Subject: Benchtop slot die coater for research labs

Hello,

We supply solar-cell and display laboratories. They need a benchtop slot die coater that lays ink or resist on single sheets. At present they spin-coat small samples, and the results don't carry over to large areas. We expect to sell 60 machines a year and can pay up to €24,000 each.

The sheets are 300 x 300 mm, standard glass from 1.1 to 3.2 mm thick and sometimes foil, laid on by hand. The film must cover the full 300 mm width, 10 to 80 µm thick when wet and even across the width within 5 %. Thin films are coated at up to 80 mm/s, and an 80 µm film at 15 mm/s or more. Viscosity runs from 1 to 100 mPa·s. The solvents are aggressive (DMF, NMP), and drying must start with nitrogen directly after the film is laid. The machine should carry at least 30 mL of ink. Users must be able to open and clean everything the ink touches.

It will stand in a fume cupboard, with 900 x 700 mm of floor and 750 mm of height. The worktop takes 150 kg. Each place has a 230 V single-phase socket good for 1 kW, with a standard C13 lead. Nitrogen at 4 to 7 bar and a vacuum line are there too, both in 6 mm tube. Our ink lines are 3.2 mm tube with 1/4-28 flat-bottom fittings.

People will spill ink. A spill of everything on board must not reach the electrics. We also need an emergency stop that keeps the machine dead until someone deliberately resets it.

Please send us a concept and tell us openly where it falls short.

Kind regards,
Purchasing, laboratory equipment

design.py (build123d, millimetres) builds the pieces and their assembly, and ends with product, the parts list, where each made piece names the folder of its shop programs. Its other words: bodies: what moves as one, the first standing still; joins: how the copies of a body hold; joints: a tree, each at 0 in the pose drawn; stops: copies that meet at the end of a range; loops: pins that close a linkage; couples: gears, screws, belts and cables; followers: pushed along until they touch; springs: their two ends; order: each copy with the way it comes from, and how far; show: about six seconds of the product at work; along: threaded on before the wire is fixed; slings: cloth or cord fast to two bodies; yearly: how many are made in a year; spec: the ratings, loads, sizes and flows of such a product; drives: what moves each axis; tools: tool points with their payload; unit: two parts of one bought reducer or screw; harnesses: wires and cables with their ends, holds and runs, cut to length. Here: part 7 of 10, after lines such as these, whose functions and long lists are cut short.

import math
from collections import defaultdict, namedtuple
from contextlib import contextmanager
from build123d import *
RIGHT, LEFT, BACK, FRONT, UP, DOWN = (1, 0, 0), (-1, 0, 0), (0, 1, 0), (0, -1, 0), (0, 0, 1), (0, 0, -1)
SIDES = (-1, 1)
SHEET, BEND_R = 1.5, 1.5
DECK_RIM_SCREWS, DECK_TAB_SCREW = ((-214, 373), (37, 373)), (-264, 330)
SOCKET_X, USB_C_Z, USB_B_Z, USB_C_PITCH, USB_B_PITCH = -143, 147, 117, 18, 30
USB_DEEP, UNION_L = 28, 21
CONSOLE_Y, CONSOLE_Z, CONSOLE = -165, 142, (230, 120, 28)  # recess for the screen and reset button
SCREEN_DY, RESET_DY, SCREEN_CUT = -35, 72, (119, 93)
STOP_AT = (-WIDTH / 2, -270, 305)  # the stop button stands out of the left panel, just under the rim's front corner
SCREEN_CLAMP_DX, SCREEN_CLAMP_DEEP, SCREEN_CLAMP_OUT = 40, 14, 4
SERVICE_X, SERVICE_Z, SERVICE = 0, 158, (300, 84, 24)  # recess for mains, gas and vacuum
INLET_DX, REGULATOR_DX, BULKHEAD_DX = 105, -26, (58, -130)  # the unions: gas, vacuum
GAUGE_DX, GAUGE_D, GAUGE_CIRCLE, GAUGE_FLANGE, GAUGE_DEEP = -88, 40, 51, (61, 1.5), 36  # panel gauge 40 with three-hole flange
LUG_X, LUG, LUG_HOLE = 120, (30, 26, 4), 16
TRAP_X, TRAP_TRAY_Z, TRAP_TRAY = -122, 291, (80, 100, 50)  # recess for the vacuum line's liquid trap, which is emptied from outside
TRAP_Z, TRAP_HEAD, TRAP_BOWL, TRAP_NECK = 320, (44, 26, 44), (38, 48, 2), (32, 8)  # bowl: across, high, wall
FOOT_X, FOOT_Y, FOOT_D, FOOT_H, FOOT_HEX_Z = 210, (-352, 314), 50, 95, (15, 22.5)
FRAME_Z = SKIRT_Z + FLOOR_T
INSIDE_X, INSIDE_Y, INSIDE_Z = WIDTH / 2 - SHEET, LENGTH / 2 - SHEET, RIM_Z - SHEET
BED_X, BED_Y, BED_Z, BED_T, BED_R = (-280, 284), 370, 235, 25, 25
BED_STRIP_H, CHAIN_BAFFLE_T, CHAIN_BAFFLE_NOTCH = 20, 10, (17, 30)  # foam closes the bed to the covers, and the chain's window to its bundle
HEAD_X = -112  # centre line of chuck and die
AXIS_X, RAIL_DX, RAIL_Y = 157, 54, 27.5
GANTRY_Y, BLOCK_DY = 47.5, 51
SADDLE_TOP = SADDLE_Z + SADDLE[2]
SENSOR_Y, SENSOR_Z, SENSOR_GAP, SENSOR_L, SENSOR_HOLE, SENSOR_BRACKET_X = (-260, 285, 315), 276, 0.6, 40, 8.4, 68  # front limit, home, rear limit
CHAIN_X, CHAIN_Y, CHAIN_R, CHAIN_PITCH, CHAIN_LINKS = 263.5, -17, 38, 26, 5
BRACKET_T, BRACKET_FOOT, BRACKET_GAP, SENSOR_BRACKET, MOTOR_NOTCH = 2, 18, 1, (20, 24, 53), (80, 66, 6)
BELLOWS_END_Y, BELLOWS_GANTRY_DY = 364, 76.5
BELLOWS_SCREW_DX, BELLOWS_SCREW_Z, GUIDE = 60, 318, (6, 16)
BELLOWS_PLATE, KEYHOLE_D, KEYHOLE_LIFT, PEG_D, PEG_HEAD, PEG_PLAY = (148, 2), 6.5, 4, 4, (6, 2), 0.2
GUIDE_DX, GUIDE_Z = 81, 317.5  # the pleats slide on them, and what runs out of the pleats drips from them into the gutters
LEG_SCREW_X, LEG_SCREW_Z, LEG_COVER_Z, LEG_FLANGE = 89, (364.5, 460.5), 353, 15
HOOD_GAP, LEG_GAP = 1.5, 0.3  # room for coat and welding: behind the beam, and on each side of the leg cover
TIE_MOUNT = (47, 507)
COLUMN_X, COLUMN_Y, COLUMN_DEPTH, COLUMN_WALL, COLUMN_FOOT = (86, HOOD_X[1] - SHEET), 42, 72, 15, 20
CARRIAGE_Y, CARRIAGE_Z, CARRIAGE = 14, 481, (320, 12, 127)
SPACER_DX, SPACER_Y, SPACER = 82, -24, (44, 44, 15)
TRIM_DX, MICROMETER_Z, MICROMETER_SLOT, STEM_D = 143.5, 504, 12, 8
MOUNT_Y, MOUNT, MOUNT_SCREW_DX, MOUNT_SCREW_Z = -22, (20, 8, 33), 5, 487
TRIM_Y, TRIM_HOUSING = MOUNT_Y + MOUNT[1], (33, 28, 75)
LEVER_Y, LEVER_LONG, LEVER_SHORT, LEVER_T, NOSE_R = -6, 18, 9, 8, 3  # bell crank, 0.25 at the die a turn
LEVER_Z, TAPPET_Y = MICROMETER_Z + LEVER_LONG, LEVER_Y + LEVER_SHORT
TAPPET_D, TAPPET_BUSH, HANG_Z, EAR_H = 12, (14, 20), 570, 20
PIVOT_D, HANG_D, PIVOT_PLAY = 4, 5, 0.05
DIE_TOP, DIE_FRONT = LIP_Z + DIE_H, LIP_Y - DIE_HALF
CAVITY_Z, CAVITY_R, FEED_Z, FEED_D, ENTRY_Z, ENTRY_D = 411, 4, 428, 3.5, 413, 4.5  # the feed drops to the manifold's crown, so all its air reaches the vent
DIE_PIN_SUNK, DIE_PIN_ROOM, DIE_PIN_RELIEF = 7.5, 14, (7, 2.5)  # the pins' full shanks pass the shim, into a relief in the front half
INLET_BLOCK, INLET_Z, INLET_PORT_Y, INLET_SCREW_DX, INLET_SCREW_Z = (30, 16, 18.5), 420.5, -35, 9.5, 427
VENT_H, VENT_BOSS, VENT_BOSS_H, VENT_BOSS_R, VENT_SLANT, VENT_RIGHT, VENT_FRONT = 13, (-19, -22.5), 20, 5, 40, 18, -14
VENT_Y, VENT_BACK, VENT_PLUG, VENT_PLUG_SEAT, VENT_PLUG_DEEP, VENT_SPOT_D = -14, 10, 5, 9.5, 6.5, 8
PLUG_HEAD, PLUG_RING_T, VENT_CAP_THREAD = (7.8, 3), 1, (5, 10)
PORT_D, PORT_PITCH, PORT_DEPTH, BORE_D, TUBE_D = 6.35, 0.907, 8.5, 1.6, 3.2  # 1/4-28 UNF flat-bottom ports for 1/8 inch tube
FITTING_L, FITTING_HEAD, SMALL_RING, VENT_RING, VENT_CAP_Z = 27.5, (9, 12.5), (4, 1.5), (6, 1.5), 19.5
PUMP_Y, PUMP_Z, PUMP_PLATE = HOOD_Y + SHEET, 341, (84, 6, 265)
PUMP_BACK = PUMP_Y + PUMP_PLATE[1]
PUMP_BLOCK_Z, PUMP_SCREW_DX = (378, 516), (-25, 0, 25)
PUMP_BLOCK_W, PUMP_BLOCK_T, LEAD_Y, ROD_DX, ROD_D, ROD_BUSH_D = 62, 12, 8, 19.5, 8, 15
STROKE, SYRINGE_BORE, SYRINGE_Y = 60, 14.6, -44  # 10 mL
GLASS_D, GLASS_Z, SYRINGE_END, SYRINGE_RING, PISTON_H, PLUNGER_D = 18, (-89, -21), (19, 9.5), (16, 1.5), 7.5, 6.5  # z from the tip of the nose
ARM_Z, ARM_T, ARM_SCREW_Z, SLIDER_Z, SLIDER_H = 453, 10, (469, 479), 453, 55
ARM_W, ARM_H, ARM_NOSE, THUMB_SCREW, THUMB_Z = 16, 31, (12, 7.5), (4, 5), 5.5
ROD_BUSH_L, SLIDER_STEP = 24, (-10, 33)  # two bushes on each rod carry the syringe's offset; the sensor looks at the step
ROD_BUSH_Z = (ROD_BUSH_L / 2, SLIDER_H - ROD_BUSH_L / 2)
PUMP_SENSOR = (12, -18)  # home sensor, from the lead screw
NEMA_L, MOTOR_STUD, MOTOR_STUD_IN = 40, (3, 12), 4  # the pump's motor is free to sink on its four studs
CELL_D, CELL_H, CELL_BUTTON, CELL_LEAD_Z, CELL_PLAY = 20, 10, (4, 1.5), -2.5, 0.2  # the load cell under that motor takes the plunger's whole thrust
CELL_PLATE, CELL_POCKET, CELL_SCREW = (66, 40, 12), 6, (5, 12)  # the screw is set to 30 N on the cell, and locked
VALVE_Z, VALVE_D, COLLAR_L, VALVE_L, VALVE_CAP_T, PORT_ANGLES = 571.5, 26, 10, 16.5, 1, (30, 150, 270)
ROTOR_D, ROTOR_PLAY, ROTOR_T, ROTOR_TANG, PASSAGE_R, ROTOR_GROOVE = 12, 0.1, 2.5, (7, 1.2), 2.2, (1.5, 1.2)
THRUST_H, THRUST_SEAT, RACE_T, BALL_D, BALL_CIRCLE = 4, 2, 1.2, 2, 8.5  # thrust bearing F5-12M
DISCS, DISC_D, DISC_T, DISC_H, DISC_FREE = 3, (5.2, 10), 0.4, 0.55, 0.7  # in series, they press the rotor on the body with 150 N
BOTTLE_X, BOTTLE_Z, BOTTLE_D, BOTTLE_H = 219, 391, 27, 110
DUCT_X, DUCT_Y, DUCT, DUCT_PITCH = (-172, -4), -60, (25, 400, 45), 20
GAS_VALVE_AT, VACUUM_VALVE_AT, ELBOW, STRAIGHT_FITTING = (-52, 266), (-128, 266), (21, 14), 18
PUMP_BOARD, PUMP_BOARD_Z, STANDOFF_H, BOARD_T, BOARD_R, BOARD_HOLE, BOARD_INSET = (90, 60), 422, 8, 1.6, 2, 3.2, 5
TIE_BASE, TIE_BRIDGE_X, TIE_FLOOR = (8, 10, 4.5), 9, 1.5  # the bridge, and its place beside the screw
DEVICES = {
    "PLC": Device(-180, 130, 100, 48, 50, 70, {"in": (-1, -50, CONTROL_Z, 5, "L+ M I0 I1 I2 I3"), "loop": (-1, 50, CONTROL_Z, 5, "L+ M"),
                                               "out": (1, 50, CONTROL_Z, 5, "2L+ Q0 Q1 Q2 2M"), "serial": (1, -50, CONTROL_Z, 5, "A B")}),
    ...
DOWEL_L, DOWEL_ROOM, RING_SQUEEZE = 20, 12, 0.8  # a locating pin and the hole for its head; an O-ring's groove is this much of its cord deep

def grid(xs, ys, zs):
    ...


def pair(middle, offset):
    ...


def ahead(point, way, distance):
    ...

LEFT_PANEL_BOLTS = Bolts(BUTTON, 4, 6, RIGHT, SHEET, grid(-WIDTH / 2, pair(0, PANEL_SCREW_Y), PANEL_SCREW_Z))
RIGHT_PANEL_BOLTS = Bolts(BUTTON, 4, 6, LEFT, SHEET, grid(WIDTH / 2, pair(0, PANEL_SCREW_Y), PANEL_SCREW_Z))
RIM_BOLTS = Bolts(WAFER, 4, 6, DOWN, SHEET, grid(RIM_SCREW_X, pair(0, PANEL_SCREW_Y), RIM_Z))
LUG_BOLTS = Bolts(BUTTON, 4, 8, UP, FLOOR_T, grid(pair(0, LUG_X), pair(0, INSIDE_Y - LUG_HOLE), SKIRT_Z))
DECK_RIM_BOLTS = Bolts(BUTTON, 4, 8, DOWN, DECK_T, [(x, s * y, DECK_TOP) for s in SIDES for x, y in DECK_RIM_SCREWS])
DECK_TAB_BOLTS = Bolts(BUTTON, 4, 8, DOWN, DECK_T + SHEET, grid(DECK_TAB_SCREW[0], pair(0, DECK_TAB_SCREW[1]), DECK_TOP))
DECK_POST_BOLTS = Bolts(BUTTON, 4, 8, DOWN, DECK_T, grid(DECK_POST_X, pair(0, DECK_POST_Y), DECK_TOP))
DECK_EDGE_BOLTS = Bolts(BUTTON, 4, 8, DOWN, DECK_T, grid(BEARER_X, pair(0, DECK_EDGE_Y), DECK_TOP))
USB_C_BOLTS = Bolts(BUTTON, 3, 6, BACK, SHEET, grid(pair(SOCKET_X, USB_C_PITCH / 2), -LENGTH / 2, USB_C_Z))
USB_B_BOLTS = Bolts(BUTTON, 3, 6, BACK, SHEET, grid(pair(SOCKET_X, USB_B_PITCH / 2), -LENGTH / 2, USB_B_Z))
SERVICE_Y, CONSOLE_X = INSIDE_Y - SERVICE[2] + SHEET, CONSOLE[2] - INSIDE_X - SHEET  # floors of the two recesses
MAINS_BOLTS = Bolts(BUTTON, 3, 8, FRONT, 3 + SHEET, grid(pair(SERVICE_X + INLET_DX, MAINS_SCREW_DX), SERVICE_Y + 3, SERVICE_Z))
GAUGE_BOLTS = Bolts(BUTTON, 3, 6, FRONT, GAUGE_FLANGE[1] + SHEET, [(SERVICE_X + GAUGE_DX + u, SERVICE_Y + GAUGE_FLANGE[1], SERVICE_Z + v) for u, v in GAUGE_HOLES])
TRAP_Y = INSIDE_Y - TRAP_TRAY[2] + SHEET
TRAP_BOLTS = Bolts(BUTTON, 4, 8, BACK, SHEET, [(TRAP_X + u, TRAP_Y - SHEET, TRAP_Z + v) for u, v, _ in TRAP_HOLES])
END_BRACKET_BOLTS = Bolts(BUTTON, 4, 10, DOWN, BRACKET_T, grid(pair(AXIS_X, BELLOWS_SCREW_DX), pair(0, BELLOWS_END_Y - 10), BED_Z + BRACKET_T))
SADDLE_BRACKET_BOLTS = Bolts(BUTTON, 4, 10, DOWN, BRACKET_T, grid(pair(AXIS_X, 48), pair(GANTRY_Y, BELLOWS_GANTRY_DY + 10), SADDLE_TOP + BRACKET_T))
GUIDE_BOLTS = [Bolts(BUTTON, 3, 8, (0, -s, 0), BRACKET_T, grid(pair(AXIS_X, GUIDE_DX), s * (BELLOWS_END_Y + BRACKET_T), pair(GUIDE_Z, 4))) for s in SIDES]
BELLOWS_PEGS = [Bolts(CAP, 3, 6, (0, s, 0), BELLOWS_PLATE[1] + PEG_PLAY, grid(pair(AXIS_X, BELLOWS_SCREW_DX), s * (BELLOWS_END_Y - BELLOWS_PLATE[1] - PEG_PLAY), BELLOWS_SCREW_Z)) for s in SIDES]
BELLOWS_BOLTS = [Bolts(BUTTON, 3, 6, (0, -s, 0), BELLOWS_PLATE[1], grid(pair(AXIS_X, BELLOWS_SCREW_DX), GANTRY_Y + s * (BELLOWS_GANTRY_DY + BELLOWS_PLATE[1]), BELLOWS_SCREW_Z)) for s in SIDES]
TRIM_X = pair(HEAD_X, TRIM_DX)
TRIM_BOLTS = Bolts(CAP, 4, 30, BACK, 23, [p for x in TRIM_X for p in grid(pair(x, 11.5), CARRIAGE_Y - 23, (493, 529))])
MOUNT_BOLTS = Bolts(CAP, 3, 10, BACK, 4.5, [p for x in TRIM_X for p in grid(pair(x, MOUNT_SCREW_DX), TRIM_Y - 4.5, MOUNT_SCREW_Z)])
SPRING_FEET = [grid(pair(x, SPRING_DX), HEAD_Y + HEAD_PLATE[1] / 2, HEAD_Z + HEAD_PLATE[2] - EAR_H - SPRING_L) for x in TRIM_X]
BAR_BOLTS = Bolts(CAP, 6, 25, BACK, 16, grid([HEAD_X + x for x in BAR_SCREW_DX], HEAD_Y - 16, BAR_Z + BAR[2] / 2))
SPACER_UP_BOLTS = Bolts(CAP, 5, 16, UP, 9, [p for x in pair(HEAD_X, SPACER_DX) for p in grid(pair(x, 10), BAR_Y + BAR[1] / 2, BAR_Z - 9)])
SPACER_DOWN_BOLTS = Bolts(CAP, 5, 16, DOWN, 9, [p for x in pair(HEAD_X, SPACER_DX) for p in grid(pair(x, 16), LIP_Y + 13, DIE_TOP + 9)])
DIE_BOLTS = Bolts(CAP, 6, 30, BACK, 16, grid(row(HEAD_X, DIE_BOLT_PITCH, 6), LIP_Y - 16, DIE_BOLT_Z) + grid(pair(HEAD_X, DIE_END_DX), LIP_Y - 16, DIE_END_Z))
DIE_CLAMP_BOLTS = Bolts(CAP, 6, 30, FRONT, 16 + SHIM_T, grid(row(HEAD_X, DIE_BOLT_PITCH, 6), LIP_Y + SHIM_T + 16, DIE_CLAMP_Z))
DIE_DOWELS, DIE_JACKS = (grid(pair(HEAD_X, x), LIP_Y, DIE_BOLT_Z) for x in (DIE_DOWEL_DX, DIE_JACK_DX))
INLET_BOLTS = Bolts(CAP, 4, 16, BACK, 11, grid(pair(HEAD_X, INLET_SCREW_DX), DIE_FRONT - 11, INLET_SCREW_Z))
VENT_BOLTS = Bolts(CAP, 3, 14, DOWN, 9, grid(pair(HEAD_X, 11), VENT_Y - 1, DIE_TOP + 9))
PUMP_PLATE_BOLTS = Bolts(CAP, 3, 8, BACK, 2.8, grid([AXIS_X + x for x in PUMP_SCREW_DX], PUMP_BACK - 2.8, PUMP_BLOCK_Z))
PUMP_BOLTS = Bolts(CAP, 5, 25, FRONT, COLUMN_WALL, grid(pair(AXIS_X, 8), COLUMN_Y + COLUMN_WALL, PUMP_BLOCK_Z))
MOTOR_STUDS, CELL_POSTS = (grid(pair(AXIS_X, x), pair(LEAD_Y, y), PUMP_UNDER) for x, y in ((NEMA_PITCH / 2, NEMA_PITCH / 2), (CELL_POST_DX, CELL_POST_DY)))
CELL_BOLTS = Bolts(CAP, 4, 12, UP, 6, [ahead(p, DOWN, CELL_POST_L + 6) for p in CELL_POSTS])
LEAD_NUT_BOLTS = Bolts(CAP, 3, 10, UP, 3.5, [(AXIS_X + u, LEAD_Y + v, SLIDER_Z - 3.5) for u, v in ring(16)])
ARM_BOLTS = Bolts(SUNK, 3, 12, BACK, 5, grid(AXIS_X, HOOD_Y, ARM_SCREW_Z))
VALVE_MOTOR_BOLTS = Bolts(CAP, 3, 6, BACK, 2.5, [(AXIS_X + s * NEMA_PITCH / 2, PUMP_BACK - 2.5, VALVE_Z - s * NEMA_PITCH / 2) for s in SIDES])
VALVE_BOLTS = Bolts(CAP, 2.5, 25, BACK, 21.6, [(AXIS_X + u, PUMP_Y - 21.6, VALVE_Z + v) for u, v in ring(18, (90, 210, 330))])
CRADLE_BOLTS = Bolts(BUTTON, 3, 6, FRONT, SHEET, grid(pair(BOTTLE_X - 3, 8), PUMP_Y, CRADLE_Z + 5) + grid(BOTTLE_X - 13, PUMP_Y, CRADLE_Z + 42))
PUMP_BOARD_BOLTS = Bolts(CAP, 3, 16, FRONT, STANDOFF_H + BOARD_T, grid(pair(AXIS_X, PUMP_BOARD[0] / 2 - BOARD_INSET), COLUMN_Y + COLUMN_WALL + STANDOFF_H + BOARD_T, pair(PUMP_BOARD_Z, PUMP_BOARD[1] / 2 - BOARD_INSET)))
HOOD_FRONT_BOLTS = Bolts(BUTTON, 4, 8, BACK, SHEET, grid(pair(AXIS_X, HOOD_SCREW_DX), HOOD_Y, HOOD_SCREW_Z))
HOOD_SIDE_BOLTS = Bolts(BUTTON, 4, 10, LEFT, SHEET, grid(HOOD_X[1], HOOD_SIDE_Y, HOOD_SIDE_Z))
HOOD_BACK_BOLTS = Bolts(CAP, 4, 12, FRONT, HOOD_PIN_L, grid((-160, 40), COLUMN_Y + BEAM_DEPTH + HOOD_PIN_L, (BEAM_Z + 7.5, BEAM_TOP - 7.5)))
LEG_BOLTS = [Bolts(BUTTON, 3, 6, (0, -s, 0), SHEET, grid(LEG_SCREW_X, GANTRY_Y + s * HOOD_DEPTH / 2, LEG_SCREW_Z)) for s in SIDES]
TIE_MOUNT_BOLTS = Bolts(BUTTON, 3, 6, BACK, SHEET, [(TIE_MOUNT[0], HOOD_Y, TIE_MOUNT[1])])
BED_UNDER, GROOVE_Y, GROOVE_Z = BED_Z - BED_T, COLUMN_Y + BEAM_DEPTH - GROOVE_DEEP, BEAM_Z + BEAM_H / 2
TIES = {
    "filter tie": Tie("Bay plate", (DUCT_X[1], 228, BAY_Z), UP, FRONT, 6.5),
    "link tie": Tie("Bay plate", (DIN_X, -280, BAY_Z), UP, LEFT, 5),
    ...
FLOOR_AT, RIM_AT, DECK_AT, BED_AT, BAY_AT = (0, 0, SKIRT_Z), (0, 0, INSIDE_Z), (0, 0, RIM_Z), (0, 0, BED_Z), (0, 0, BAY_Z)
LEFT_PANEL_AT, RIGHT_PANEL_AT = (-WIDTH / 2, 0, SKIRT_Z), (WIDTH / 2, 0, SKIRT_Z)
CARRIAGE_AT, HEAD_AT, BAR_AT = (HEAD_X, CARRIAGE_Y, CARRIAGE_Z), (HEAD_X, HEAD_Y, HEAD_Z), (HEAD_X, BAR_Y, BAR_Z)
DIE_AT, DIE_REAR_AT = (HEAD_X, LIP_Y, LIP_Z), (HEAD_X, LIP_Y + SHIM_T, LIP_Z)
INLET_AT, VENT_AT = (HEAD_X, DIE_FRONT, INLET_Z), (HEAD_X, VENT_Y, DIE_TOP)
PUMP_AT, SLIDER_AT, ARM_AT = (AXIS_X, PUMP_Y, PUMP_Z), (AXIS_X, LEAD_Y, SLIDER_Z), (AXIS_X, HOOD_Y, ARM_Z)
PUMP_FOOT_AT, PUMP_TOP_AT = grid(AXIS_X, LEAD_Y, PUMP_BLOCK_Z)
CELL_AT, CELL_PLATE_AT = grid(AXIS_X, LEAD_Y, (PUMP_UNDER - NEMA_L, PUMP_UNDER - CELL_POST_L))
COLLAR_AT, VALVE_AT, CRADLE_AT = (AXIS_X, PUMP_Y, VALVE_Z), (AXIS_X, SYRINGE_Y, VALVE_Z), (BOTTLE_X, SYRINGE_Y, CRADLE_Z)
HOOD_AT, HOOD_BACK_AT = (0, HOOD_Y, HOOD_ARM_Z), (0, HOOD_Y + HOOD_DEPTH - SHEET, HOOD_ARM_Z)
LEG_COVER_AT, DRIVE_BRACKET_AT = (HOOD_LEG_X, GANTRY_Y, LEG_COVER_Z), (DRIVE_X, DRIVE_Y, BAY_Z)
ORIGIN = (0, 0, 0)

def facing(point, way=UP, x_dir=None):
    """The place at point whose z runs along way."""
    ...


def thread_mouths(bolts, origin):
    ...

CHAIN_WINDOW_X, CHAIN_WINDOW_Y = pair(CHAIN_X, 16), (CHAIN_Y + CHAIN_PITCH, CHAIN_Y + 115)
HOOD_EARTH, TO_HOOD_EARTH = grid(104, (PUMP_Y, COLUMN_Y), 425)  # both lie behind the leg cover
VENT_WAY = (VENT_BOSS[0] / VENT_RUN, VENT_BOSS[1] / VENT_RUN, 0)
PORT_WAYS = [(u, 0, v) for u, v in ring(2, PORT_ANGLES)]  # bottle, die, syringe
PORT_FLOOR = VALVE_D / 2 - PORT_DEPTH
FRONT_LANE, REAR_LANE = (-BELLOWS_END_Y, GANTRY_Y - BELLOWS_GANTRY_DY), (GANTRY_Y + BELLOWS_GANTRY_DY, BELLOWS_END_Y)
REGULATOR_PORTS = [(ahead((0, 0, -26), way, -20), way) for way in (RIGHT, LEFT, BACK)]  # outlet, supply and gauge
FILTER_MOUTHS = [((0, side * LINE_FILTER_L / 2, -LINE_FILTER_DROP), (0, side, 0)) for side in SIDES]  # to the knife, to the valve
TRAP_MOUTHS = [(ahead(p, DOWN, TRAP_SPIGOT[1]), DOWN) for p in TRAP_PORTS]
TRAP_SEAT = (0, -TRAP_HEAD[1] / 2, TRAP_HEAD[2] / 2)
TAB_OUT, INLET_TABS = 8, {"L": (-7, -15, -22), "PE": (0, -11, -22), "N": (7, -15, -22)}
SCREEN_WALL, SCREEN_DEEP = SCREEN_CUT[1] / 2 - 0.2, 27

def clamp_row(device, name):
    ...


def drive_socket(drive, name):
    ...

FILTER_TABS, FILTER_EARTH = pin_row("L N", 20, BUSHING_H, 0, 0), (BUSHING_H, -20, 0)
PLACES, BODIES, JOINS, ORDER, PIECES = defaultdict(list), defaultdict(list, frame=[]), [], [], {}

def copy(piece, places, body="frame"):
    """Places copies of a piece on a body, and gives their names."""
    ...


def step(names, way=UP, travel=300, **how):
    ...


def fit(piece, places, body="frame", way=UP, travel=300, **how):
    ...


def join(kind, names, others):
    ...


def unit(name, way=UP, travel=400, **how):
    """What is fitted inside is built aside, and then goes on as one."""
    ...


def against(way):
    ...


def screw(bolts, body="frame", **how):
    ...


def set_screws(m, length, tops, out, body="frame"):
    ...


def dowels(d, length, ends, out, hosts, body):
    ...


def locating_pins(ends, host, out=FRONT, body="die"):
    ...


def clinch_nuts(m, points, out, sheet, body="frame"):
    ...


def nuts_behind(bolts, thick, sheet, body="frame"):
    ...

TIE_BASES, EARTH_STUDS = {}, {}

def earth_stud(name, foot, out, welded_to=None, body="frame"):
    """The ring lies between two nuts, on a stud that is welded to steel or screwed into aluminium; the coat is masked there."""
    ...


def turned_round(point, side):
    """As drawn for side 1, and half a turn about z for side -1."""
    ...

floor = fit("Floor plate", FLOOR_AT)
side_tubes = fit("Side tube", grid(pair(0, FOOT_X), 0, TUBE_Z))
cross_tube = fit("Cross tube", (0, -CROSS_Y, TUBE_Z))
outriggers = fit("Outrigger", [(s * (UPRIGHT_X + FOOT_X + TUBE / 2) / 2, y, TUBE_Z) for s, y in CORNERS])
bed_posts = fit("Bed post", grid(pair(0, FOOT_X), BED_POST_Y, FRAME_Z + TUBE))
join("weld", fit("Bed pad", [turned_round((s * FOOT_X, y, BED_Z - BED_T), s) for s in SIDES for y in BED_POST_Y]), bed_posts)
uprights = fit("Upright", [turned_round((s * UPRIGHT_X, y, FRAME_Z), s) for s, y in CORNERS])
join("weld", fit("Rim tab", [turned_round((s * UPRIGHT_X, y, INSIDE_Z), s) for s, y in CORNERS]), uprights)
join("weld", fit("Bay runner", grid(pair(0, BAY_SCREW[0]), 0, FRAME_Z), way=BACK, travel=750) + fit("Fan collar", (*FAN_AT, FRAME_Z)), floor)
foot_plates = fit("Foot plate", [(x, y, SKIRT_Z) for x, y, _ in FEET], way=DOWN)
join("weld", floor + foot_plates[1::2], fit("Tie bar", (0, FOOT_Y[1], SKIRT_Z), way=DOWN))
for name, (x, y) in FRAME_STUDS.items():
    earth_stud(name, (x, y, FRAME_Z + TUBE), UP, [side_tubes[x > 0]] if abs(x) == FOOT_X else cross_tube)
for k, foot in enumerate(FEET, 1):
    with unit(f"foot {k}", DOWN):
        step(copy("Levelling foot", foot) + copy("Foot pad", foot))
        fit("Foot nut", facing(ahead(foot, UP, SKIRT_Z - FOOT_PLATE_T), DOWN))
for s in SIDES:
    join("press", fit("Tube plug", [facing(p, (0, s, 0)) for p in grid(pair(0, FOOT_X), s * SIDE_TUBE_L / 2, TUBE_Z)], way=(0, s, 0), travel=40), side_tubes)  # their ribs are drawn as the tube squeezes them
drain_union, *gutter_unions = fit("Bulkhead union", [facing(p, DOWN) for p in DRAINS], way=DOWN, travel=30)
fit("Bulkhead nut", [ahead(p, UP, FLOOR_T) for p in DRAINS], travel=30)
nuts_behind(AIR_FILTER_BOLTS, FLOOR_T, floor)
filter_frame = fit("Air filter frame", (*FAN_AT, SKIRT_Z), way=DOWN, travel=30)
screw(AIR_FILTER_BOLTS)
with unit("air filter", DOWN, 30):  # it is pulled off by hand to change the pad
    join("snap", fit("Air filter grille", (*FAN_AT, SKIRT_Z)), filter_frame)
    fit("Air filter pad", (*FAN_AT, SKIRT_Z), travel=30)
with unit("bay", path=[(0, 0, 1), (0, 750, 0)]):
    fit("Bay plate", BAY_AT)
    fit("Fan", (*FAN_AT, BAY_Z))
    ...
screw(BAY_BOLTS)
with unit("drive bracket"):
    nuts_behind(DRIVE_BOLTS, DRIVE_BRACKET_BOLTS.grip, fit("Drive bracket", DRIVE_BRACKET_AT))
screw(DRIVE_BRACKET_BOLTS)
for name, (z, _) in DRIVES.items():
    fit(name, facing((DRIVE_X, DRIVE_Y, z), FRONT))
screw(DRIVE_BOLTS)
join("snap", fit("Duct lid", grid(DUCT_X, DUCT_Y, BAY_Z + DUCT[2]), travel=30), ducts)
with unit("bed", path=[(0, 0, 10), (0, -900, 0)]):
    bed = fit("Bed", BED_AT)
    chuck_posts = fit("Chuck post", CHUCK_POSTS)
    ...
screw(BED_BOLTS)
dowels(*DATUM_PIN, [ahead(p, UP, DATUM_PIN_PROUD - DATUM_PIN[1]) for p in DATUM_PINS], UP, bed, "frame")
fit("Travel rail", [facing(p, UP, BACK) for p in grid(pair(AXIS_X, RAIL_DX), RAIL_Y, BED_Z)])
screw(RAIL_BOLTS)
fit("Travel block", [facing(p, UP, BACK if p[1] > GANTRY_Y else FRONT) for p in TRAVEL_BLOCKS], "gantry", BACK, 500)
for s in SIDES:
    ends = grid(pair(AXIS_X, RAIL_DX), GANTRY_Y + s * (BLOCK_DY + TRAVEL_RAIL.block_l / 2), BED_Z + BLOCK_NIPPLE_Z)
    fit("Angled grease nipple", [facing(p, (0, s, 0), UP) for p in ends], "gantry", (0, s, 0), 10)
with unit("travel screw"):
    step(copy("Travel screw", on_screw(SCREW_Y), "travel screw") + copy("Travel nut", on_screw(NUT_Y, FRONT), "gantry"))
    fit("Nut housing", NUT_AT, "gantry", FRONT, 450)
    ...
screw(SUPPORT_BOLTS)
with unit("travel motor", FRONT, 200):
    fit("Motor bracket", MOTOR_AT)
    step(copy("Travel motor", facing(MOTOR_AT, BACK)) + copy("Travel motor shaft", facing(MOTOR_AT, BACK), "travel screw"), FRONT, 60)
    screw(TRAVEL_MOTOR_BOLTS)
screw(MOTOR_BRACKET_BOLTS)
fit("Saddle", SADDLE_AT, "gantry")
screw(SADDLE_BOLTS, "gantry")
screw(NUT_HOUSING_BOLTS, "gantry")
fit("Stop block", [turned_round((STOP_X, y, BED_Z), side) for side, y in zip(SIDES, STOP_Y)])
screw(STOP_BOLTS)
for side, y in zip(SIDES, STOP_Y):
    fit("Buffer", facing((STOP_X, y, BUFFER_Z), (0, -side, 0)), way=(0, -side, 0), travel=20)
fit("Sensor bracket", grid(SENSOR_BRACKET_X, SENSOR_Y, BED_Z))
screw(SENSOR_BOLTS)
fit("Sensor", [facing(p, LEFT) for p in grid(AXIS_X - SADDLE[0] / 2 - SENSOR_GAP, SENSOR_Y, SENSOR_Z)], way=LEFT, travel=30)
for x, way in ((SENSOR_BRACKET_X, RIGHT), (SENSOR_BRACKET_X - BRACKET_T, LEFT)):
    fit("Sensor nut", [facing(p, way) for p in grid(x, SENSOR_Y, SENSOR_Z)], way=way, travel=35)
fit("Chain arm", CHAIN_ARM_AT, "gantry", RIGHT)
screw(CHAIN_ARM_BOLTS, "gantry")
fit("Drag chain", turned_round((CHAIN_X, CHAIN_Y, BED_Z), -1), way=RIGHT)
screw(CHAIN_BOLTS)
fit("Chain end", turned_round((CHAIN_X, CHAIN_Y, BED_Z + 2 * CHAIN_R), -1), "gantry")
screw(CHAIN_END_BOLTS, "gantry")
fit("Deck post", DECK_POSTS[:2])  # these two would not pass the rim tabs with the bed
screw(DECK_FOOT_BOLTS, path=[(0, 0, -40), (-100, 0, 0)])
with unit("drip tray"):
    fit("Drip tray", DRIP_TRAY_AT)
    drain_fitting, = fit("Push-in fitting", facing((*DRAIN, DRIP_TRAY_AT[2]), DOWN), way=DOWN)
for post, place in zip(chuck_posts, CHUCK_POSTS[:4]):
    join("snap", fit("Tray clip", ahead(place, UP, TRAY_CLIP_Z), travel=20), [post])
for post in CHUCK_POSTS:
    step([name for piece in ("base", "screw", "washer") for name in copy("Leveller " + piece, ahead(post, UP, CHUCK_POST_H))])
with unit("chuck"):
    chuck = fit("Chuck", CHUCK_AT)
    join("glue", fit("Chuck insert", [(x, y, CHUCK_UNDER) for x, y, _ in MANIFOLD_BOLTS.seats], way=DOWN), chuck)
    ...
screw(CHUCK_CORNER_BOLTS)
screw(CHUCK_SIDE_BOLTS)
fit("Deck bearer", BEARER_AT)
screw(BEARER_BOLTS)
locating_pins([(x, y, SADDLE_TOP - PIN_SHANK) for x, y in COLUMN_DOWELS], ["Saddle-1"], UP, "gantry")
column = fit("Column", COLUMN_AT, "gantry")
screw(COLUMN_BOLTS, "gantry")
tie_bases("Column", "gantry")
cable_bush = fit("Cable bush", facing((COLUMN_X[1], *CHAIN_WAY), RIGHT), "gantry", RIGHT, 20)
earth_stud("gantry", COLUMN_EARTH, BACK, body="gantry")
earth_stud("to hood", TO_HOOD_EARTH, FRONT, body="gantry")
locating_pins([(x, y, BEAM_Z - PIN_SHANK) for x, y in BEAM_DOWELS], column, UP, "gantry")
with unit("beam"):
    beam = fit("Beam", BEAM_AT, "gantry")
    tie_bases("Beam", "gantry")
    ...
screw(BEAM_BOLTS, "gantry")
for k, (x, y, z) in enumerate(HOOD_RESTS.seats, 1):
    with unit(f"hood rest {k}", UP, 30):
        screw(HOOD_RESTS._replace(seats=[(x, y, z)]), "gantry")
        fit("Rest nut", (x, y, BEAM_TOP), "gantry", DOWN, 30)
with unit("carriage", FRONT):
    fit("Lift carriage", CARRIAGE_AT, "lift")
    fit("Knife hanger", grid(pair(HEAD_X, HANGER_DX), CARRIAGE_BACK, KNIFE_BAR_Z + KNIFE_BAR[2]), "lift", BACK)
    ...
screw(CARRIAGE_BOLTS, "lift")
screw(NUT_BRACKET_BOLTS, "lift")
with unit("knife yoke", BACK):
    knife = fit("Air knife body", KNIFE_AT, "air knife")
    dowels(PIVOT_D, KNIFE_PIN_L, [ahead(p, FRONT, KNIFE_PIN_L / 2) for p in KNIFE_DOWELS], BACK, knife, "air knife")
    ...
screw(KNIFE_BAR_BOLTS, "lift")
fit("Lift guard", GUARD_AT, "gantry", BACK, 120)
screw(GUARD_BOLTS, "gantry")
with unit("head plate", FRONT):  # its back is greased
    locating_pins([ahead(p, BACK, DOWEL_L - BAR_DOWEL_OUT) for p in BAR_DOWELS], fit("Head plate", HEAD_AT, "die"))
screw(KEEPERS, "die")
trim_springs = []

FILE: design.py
for x, side, feet in zip(TRIM_X, ("left", "right"), SPRING_FEET):
    with unit(side + " trim", FRONT):
        housing = fit("Trim housing", (x, TRIM_Y, CARRIAGE_Z), "lift")
        join("press", fit("Tappet bush", (x, TAPPET_Y, CARRIAGE_Z + TRIM_HOUSING[2]), "lift"), housing)  # sold oversize for H7, and drawn as fitted
        fit("Trim lever", (x, LEVER_Y, LEVER_Z), side + " lever", FRONT)
        dowels(PIVOT_D, 30, [(x - 15, LEVER_Y, LEVER_Z)], RIGHT, housing, "lift")
        tappet = fit("Tappet", (x, TAPPET_Y, LEVER_Z + NOSE_R), side + " tappet")
        dowels(HANG_D, 16, [(x, CARRIAGE_Y - 16.5, HANG_Z)], BACK, tappet, side + " tappet")
        trim_springs += zip(fit("Trim spring", feet, "lift"), feet)
screw(TRIM_BOLTS, "lift")
for x, side in zip(TRIM_X, ("left", "right")):
    with unit(side + " micrometer", FRONT):
        fit("Micrometer mount", (x, MOUNT_Y, CARRIAGE_Z), "lift")
        stem = facing((x, MOUNT_Y, MICROMETER_Z), FRONT)
        step(copy("Micrometer", stem, "lift") + copy("Micrometer thimble", stem, side + " thimble"), FRONT)
        set_screws(3, 6, [(x, MOUNT_Y + MOUNT[1] / 2, CARRIAGE_Z + MOUNT[2])], UP, "lift")
screw(MOUNT_BOLTS, "lift")

# ---- slot die: it comes off with its bar for cleaning
INLET_PORT = (HEAD_X, INLET_PORT_Y, INLET_Z + INLET_BLOCK[2] - PORT_DEPTH)
VENT_PORT = ahead(VENT_AT, (*VENT_BOSS, VENT_BOSS_H - PORT_DEPTH), 1)
with unit("die", FRONT):
    die_rear = fit("Die rear", DIE_REAR_AT, "die")
    locating_pins([ahead(p, BACK, DIE_PIN_SUNK) for p in DIE_DOWELS], die_rear)
    fit("Die shim", DIE_AT, "die", FRONT)
    fit("Die front", DIE_AT, "die", FRONT)
    screw(DIE_BOLTS, "die")
    screw(DIE_CLAMP_BOLTS, "die")
    fit("Port seal", facing((HEAD_X, DIE_FRONT - RING_SQUEEZE * SMALL_RING[1] / 2, FEED_Z), FRONT), "die", FRONT)
    fit("Inlet block", INLET_AT, "die", FRONT)
    screw(INLET_BOLTS, "die")
    die_fitting, = fit("Tube fitting", INLET_PORT, "die")
    fit("Port seal", ahead(VENT_AT, UP, RING_SQUEEZE * SMALL_RING[1] / 2), "die")
    fit("Vent block", VENT_AT, "die")
    screw(VENT_BOLTS, "die")
    for piece, out in (("Plug washer", VENT_PLUG_SEAT), ("Vent plug", VENT_PLUG_SEAT + PLUG_RING_T)):
        fit(piece, facing(ahead(ahead(VENT_AT, UP, VENT_H / 2), VENT_WAY, -out), against(VENT_WAY)), "die", against(VENT_WAY), 15)
    fit("Vent seal", ahead(VENT_PORT, UP, PORT_DEPTH + RING_SQUEEZE * VENT_RING[1] / 2), "die")
    fit("Vent nipple", VENT_PORT, "die")
    fit("Vent cap", ahead(VENT_PORT, UP, VENT_CAP_Z), "die")
    with unit("die bar"):
        fit("Die bar", BAR_AT, "die")
        fit("Die spacer", grid(pair(HEAD_X, SPACER_DX), SPACER_Y, DIE_TOP), "die", DOWN)
        screw(SPACER_UP_BOLTS, "die")
    screw(SPACER_DOWN_BOLTS, "die")
screw(BAR_BOLTS, "die")

# ---- syringe pump
PUMP_MOTOR_AT, VALVE_MOTOR_AT = ahead(PUMP_FOOT_AT, DOWN, PUMP_BLOCK_T / 2), facing((AXIS_X, PUMP_BACK, VALVE_Z), FRONT)
SYRINGE_AT = ahead(VALVE_AT, DOWN, PORT_FLOOR)


def on_valve(out, way=FRONT):
    """On the valve's axis, counted from the seat of its thrust bearing."""
    return facing(ahead(COLLAR_AT, FRONT, out - THRUST_SEAT), way)


with unit("pump", FRONT):
    fit("Pump foot block", PUMP_FOOT_AT, "gantry")
    step(copy("Pump motor", PUMP_MOTOR_AT, "gantry") + copy("Pump lead screw", PUMP_MOTOR_AT, "pump screw"), DOWN)
    set_screws(*MOTOR_STUD, [ahead(p, UP, MOTOR_STUD[1] - MOTOR_STUD_IN) for p in MOTOR_STUDS], UP, "gantry")
    fit("Cell post", [facing(p, DOWN, BACK) for p in CELL_POSTS], "gantry", DOWN, 60)
    with unit("load cell", DOWN, 60):
        fit("Cell plate", CELL_PLATE_AT, "gantry")
        set_screws(*CELL_SCREW, [ahead(CELL_AT, DOWN, CELL_H + CELL_SCREW[1])], DOWN, "gantry")
        fit("Cell nut", facing(ahead(CELL_PLATE_AT, DOWN, CELL_PLATE[2]), DOWN), "gantry", DOWN, 20)
        fit("Load cell", CELL_AT, "gantry", UP, 20)
    screw(CELL_BOLTS, "gantry")
    fit("Pump rod", grid(pair(AXIS_X, ROD_DX), LEAD_Y, PUMP_BLOCK_Z[0]), "gantry")  # shut in between the two blocks
    with unit("slider"):
        fit("Pump slider", SLIDER_AT, "plunger")
        for z, way in zip(ROD_BUSH_Z, (DOWN, UP)):
            fit("Pump bush", grid(pair(AXIS_X, ROD_DX), LEAD_Y, SLIDER_Z + z), "plunger", way)
        for s in SIDES:
            set_screws(3, 4, [ahead(SLIDER_AT, (s * PUMP_BLOCK_W / 2, 0, z), 1) for z in ROD_BUSH_Z], (s, 0, 0), "plunger")
        fit("Pump nut", SLIDER_AT, "plunger", DOWN)
        screw(LEAD_NUT_BOLTS, "plunger")
    with unit("pump top"):
        fit("Pump top block", PUMP_TOP_AT, "gantry")
        fit("Sensor", ahead(SLIDER_AT, (*PUMP_SENSOR, SLIDER_STEP[1] + SENSOR_GAP), 1), "gantry")
        for s in SIDES:
            fit("Sensor nut", facing(ahead(PUMP_TOP_AT, (*PUMP_SENSOR, s * PUMP_BLOCK_T / 2), 1), (0, 0, s)), "gantry", (0, 0, s))
    fit("Pump plate", PUMP_AT, "gantry", FRONT)
    screw(PUMP_PLATE_BOLTS, "gantry")
    fit("Plunger arm", ARM_AT, "plunger", FRONT)
    screw(ARM_BOLTS, "plunger")
    step(copy("Valve motor", VALVE_MOTOR_AT, "gantry") + copy("Valve motor shaft", VALVE_MOTOR_AT, "valve rotor"), BACK)
    screw(VALVE_MOTOR_BOLTS, "gantry")
    step(copy("Thrust race", on_valve(0), "gantry") + copy("Thrust bearing", on_valve(0), "valve rotor"), FRONT, 20)
    join("press", ["Thrust bearing-1"], ["Valve motor shaft-1"])  # a bearing's light seat; the disc springs keep it there
    for k in range(DISCS):
        fit("Disc spring", on_valve(THRUST_H + (k + k % 2) * DISC_H, (FRONT, BACK)[k % 2]), "valve rotor", FRONT, 20)
    for piece in ("Rotor carrier", "Valve rotor"):
        fit(piece, on_valve(THRUST_SEAT + COLLAR_L - ROTOR_T), "valve rotor", FRONT, 20)
    fit("Valve collar", COLLAR_AT, "gantry", FRONT, 20)
    with unit("valve and syringe", path=[(0, 0, 10), (0, -80, 0)]):
        valve_body = fit("Valve body", VALVE_AT, "gantry")
        syringe = {"gantry": ("barrel", "cap", "collar", "ring"), "plunger": ("piston", "plunger")}
        step([name for body, pieces in syringe.items() for piece in pieces for name in copy("Syringe " + piece, SYRINGE_AT, body)], DOWN)
    screw(VALVE_BOLTS, "gantry")
    join("glue", fit("Valve cap", facing(ahead(COLLAR_AT, FRONT, COLLAR_L + VALVE_L), FRONT), "gantry", FRONT), valve_body)  # by adhesive film: it peels off the screws
    valve_fittings = [fit("Tube fitting", facing(ahead(VALVE_AT, way, PORT_FLOOR), way), "gantry", way, 20)[0] for way in PORT_WAYS[:2]]
    fit("Thumb screw", facing((AXIS_X, SYRINGE_Y - PLUNGER_D / 2 - THUMB_SCREW[1], ARM_Z + THUMB_Z), FRONT), "plunger", FRONT)
screw(PUMP_BOLTS, "gantry")
fit("Board spacer", [facing((x, COLUMN_Y + COLUMN_WALL, z), BACK) for x, _, z in PUMP_BOARD_BOLTS.seats], "gantry", BACK)
fit("Pump board", facing((AXIS_X, COLUMN_Y + COLUMN_WALL + STANDOFF_H, PUMP_BOARD_Z), BACK, LEFT), "gantry", BACK)
screw(PUMP_BOARD_BOLTS, "gantry")

# ---- bellows
for s, name, bolts in zip(SIDES, ("front", "rear"), BELLOWS_BOLTS):
    with unit(name + " saddle bracket", (0, s, 0), 40):
        nuts_behind(bolts, BRACKET_T, fit("Saddle bracket", turned_round((AXIS_X, GANTRY_Y + s * BELLOWS_GANTRY_DY, SADDLE_TOP), -s), "gantry"), "gantry")
screw(SADDLE_BRACKET_BOLTS, "gantry")
with unit("lane guides", FRONT, 800):
    nuts_behind(BELLOWS_PEGS[0], BRACKET_T, fit("Front lane bracket", (AXIS_X, -BELLOWS_END_Y, BED_Z)))
    fit("Lane guide", grid(pair(AXIS_X, GUIDE_DX), 0, GUIDE_Z), way=BACK)
    screw(GUIDE_BOLTS[0])
with unit("rear lane bracket", BACK):
    nuts_behind(BELLOWS_PEGS[1], BRACKET_T, fit("Rear lane bracket", (AXIS_X, BELLOWS_END_Y, BED_Z)))
screw(GUIDE_BOLTS[1])
screw(END_BRACKET_BOLTS)
BELLOWS_ENDS = dict(zip(("front bellows end", "rear bellows end"), grid(AXIS_X, pair(0, BELLOWS_END_Y), BELLOWS_SCREW_Z)))
for side, name, lane, (body, at) in zip(SIDES, ("Front", "Rear"), (FRONT_LANE, REAR_LANE), BELLOWS_ENDS.items()):
    fit("Bellows peg", [facing(p, (0, -side, 0)) for p in BELLOWS_PEGS[side > 0].seats], way=(0, -side, 0), travel=10)
    end_plate = fit("Bellows plate", turned_round(at, side), body, path=[(0, 0, KEYHOLE_LIFT), (0, -10 * side, 0), (0, 0, 60)])
    join("glue", fit(name + " bellows", (AXIS_X, sum(lane) / 2, BELLOWS_SCREW_Z), body, in_place="opened"), end_plate)  # laid in folded, and drawn out to the gantry
    screw(BELLOWS_BOLTS[side > 0], "gantry")

# ---- cabinet covers (TIG, dressed before they are coated)
STRIP_AT = (0, 0, BED_UNDER + BED_STRIP_H / 2)
for side, name in zip(SIDES, ("Left strip", "Right strip")):
    join("glue", fit(name, STRIP_AT, in_place="threaded") + fit("End strip", facing(STRIP_AT, (0, 0, side)), way=(0, side, 0), travel=80), bed)
join("glue", fit("Chain baffle", (CHAIN_X, CHAIN_WINDOW_Y[1], BED_UNDER), way=DOWN, travel=20), bed)
COVER_STUD_Z = 160
COVER_STUDS = {"front": (140, -INSIDE_Y, COVER_STUD_Z), "rear": (FOOT_X, INSIDE_Y, COVER_STUD_Z), "left": (-INSIDE_X, 170, COVER_STUD_Z), "right": (INSIDE_X, -110, COVER_STUD_Z)}
for side, name in zip(SIDES, ("Front", "Rear")):
    with unit(name.lower() + " cover", (0, side, 0)):
        cover = fit(name + " cover", FLOOR_AT)
        rim = fit(name + " rim", RIM_AT)
        join("weld", rim + fit("Cover lug", [turned_round(p, side) for p in grid(pair(0, LUG_X), side * INSIDE_Y, FRAME_Z)], way=DOWN), cover)
        earth_stud(name.lower(), COVER_STUDS[name.lower()], (0, -side, 0), cover)
        if side > 0:
            service = fit("Service tray", facing((SERVICE_X, SERVICE_Y, SERVICE_Z), BACK, LEFT), way=FRONT)
            join("weld", service + fit("Trap tray", facing((TRAP_X, TRAP_Y, TRAP_TRAY_Z), BACK, LEFT), way=FRONT), cover)
            clinch_nuts(3, thread_mouths(MAINS_BOLTS, ORIGIN) + thread_mouths(GAUGE_BOLTS, ORIGIN), FRONT, service)
            fit("Mains inlet", facing((SERVICE_X + INLET_DX, SERVICE_Y, SERVICE_Z), BACK, LEFT), way=BACK)
            screw(MAINS_BOLTS)
            unions = grid([SERVICE_X + x for x in BULKHEAD_DX], SERVICE_Y, SERVICE_Z)
            gas_union, vacuum_union = fit("Bulkhead union", [facing(p, BACK) for p in unions], way=BACK)
            fit("Bulkhead nut", [facing(ahead(p, FRONT, SHEET), FRONT) for p in unions], way=FRONT)
            regulator = (SERVICE_X + REGULATOR_DX, SERVICE_Y, SERVICE_Z)
            with unit("regulator", FRONT):
                fit("Gas regulator", facing(regulator, BACK))
                regulator_elbows = [fit("Push-in elbow", facing(regulator, BACK) * facing(point, against(way), DOWN), way=out)[0] for (point, way), out in zip(REGULATOR_PORTS, (LEFT, RIGHT, UP))]
            fit("Regulator nut", facing(regulator, BACK), way=BACK)
            gauge = (SERVICE_X + GAUGE_DX, SERVICE_Y, SERVICE_Z)
            with unit("gauge", BACK):
                fit("Pressure gauge", facing(gauge, BACK, LEFT))
                gauge_fitting, = fit("Gauge fitting", facing(ahead(gauge, FRONT, GAUGE_DEEP), FRONT), way=FRONT)
            screw(GAUGE_BOLTS)
            trap = facing((TRAP_X, TRAP_Y, TRAP_Z), BACK, LEFT)
            vacuum_filter, _ = step(copy("Vacuum filter", trap) + copy("Trap bowl", trap * facing(TRAP_SEAT, BACK)), BACK)
            screw(TRAP_BOLTS)
        else:
            for socket, z, bolts in (("USB-C socket", USB_C_Z, USB_C_BOLTS), ("USB-B socket", USB_B_Z, USB_B_BOLTS)):
                fit(socket, facing((SOCKET_X, -INSIDE_Y, z), FRONT), way=BACK)
                screw(bolts)
        clinch_nuts(4, [(x, side * y, INSIDE_Z) for x, y in DECK_RIM_SCREWS], DOWN, rim)
screw(LUG_BOLTS)
with unit("left panel", LEFT):
    left_panel = fit("Left panel", LEFT_PANEL_AT)
    console = fit("Console tray", facing((CONSOLE_X, CONSOLE_Y, CONSOLE_Z), LEFT, FRONT), way=RIGHT)
    join("weld", console, left_panel)
    earth_stud("left", COVER_STUDS["left"], RIGHT, left_panel)
    fit("Touch screen", facing((CONSOLE_X, CONSOLE_Y + SCREEN_DY, CONSOLE_Z), LEFT, FRONT), way=LEFT)
    for s in SIDES:
        slots = grid(CONSOLE_X + SCREEN_CLAMP_DEEP, pair(CONSOLE_Y + SCREEN_DY, SCREEN_CLAMP_DX), CONSOLE_Z + s * SCREEN_WALL)
        fit("Screen clamp", [facing(p, LEFT, (0, -s, 0)) for p in slots], path=[(0, 0, 3.5 * s), (60, 0, 0)])
        set_screws(4, 20, [(CONSOLE_X + SHEET + 20, y, z + s * SCREEN_CLAMP_OUT) for _, y, z in slots], RIGHT)
    BUTTONS = {"stop": STOP_AT, "reset": (CONSOLE_X, CONSOLE_Y + RESET_DY, CONSOLE_Z)}
    for name, at in BUTTONS.items():
        step(copy(name.title() + " switch", facing(at, LEFT)) + copy(name.title() + " button", facing(at, LEFT), name + " button"), LEFT)
        fit("Stop switch nut", facing(ahead(at, RIGHT, SHEET), RIGHT), way=RIGHT)
screw(LEFT_PANEL_BOLTS)
with unit("right panel", RIGHT):
    earth_stud("right", COVER_STUDS["right"], LEFT, fit("Right panel", RIGHT_PANEL_AT))
screw(RIGHT_PANEL_BOLTS)
screw(RIM_BOLTS)
fit("Deck plate", DECK_AT, path=[(0, 0, 12), (0, -900, 0)])
for bolts in (DECK_RIM_BOLTS, DECK_TAB_BOLTS, DECK_POST_BOLTS, DECK_EDGE_BOLTS):
    screw(bolts)

# ---- hood (TIG, dressed before it is coated), bottle and suction tube
with unit("hood"):
    wrap = fit("Hood wrap", HOOD_AT, "gantry")
    hood_front = fit("Hood front", HOOD_AT, "gantry", FRONT)
    join("weld", wrap + fit("Hood reveal", ahead(HOOD_AT, RIGHT, HEAD_X), "gantry", BACK), hood_front)
    join("weld", fit("Hood back", HOOD_BACK_AT, "gantry", BACK), wrap)
    earth_stud("hood", HOOD_EARTH, BACK, hood_front, "gantry")
    fit("Tie mount", facing((TIE_MOUNT[0], PUMP_Y, TIE_MOUNT[1]), BACK), "gantry", DOWN)
    screw(TIE_MOUNT_BOLTS, "gantry")
    cradle = fit("Bottle cradle", CRADLE_AT, "gantry", FRONT)
    screw(CRADLE_BOLTS, "gantry")
for bolts in (HOOD_FRONT_BOLTS, HOOD_SIDE_BOLTS):
    screw(bolts, "gantry")
fit("Hood screw", [facing(p, BACK) for p in HOOD_BACK_BOLTS.seats], "gantry", BACK, 20)
with unit("leg cover", path=[(-LEG_FLANGE - 0.5, 0, 0), (0, 400, 0)]):
    leg_cover = fit("Leg cover", LEG_COVER_AT, "gantry")
    for bolts in LEG_BOLTS:
        clinch_nuts(3, [ahead(p, bolts.way, 2 * SHEET + LEG_GAP) for p in bolts.seats], bolts.way, leg_cover, "gantry")
for bolts in LEG_BOLTS:
    screw(bolts, "gantry")
join("rests", fit("Bottle", (BOTTLE_X, SYRINGE_Y, BOTTLE_Z), "gantry"), cradle)
join("crimp", fit("Suction tube", VALVE_AT, "gantry", in_place="threaded"), valve_fittings[:1])  # the fitting's nut squeezes its ferrule onto the tube


# ================================================================ wiring and hoses
# 230 V, 3.5 A at most: C14 inlet with switch and fuse, filter, C6 breaker, then the 24 V supply and, through the contactor, both drives.
# 24 V, 3 A, its 0 V bonded to the earth bar (PELV), fused on the interface board: PLC, screen and travel sensors 0.7 A; safety relay, vacuum valve and fan 0.4 A;
# and, through the safety relay, which the stop button drops: contactor, gas valve, lift brake and pump board 1.9 A.
# Two more contacts of that relay open both safe-torque-off (STO) channels of both drives; only the reset button closes it again.
# Each servo has its drive, with a power and an encoder cable. On the interface board, J4 feeds valves and fan, J5 takes the three travel sensors,
# and J6 feeds lift brake and pump board through the chain. The pump board steps pump and valve, and reads the valve's encoder and both home sensors.
# It also reads the load cell under the pump's motor: at any speed it stops the plunger at 100 N, which is 6 bar, if die or tube is blocked,
# and it does not deliver unless the cell shows its preload.
HARNESSES, LAYING = [], {}


@contextmanager
def harness(name, after):
    LAYING.update(name=name, after=after, ends={}, holds={}, runs=[], wires=[], cables=[])
    yield
    HARNESSES.append({word: value for word, value in LAYING.items() if value})

def place_of(name):
    piece, number = name.rsplit("-", 1)
    return PLACES[piece][int(number) - 1]


def plain(vector):
    return tuple(round(v, 3) + 0.0 for v in vector)


def end(name, on, by, at, out, **words):
    """at and out are in the piece's own coordinates; at may be a table of pins."""
    points = {pin: (place_of(on) * Pos(p)).position for pin, p in (at if isinstance(at, dict) else {1: at}).items()}
    pins = {"pins": {pin: plain(p) for pin, p in points.items()}} if isinstance(at, dict) else {}
    LAYING["ends"][name] = {"on": on, "by": by, "at": plain(sum(points.values(), Vector()) / len(points)), "out": plain(Plane(place_of(on) * facing(ORIGIN, out)).z_dir), **pins, **words}


def plug(name, on, mouth, kind, **words):
    end(name, on, kind, mouth.position, plain(Plane(mouth).z_dir), row=plain(Plane(place_of(on) * mouth).x_dir), **words)


def board_plug(name, board, ref, **words):
    LAYING["ends"][name] = {"board": board + " board-1", "ref": ref, **words}


def clamps(name, device, which):
    end(name, device + "-1", "ferrule", clamp_row(DEVICES[device], which), (DEVICES[device].clamps[which][0], 0, 0))


def earth_ring(name, out):
    LAYING["ends"][name + " stud"] = {**EARTH_STUDS[name], "out": out}


def hose_end(name, on):
    straight = ((0, 0, STRAIGHT_FITTING), UP)
    mouth = {"Push-in elbow": ((ELBOW[0], 0, ELBOW[1]), RIGHT), "Push-in fitting": straight, "Gauge fitting": straight,
             "Bulkhead union": ((0, 0, -UNION_L), DOWN), "Gas filter": FILTER_MOUTHS[name == "b"], "Vacuum filter": TRAP_MOUTHS[name == "b"]}
    end(name, on, "fitting", *mouth[on.rsplit("-", 1)[0]])


def hold(name, at, along, **words):
    LAYING["holds"][name] = {"at": at, "along": along, **words}


def run(*via, **words):
    """Ends and holds by name, free lengths, and the points by which the fitter leads it."""
    for name in sorted(set(via) & set(TIES)):
        tie = TIES[name]
        hold(name, ahead(ahead(tie.foot, tie.along, TIE_BRIDGE_X), tie.out, TIE_BASE[2] + tie.d / 2), tie.along, tie=TIE_BASES[name])
    LAYING["runs"].append({"via": via, **words})


def dress(*via, duct=None, **words):
    """Bent by hand along its points; a length of 0 is cut to suit them."""
    run(*via, dressed=True, **words, **({} if duct is None else {"in": ducts[duct]}))


def wires(start, finish, size, *rows):
    """Each row: net, its pin at each end, colour, amps."""
    LAYING["wires"] += [[net, f"{start}.{a}", f"{finish}.{b}", f"{size} {colour}", amps] for net, a, b, colour, amps in rows]


def mains(start, finish, live, neutral, amps, net):
    wires(start, finish, "1 mm2", ("L" + net, *live.split(), "brown", amps), ("N" + net, *neutral.split(), "blue", amps))


def earth(start, finish, pins="1 1", size="1.5 mm2"):
    wires(start, finish, size, ("PE", *pins.split(), "green-yellow", 0))


def cable(kind, d, start, finish, cores=(), **words):
    LAYING["cables"].append({"kind": kind, "d": d, "from": start, "to": finish, **({"cores": [[net, str(a), str(b), colour, amps] for net, a, b, colour, amps in cores]} if cores else {}), **words})


def cores(nets, firsts, seconds, colours, amps):
    return [(net, a, b, colour, 0 if net == "PE" else amps) for net, a, b, colour in zip(nets.split(), firsts, seconds, colours.split())]


def board_cores(nets, pins, others, colours, amps):
    """From pins of a board's plug, with their nets."""
    return cores(" ".join(nets.split()[pin - 1] for pin in pins), pins, others.split(), colours, amps)


def hose(start, finish, material="PU"):
    cable(material + " hose 6x4", 6, start, finish)


def sensor_lead(name, on, board_end, nets, first=1):
    end(name, on, "lead", (0, 0, SENSOR_L + 4), UP)
    cable("3x0.14 sensor cable", 3.5, board_end, name, board_cores(nets, range(first, first + 3), "1 3 4", "brown blue black", 0.02))


def servo_cables(axis, sockets, power, amps):
    for name, socket in zip(("motor", "encoder"), sockets):
        plug(name + " drive", axis + " drive-1", *drive_socket(axis + " drive", name), keyed="labels")
        plug(name, axis + " motor-1", *socket)
    cable(*power, "motor drive", "motor", cores("{0}_U {0}_V {0}_W PE".format(axis.upper()), "1234", "1234", "brown black grey green-yellow", amps))
    cable("4x0.14 screened twisted pair robot cable", 4.4, "encoder drive", "encoder", cores("{0}_5V {0}_0V {0}_DATA+ {0}_DATA-".format(axis.upper()), "1234", "1234", "brown white green yellow", 0.2))


def in_duct(duct, level, y, aside=0):
    return (DUCT_X[duct] + aside, y, level)


def trunk(duct, level, *ys):
    """Breakouts at slots of a duct, and the straight runs between them."""
    names = [f"{('left', 'middle')[duct]} {y:g}" for y in ys]
    for name, y in zip(names, ys):
        hold(name, in_duct(duct, level, y), BACK)
    for k in range(len(ys) - 1):
        dress(names[k], abs(ys[k + 1] - ys[k]) + 1, names[k + 1], duct=duct)


WIRED = "Lift drive-1"  # the bay is wired when its last unit is in, before the ducts get their lids; the ends at screen and reset button wait for the left panel

# ---- 230 V and earth
with harness("Inlet", "@rear cover"):
    end("inlet", "Mains inlet-1", "spade 4.8", INLET_TABS, DOWN)
    end("filter", filter_line, "spade 6.3", FILTER_TABS, RIGHT)
    earth_ring("inlet", LEFT)
    hold("fork", (125, 290, 145), RIGHT)
    run("inlet", 270, (108, 280, 168), (85, 238, 172), (48, 250, 160), (55, 286, 147), "fork", cover="spiral")
    run("fork", 117, (165, 280, 135), (165, 266, 105), "filter", cover="twisted")
    run("fork", 85, (160, 292, 138), "inlet stud")
    mains("inlet", "filter", "L L", "N N", 3.5, "_IN")
    earth("inlet", "inlet stud", "PE 1")
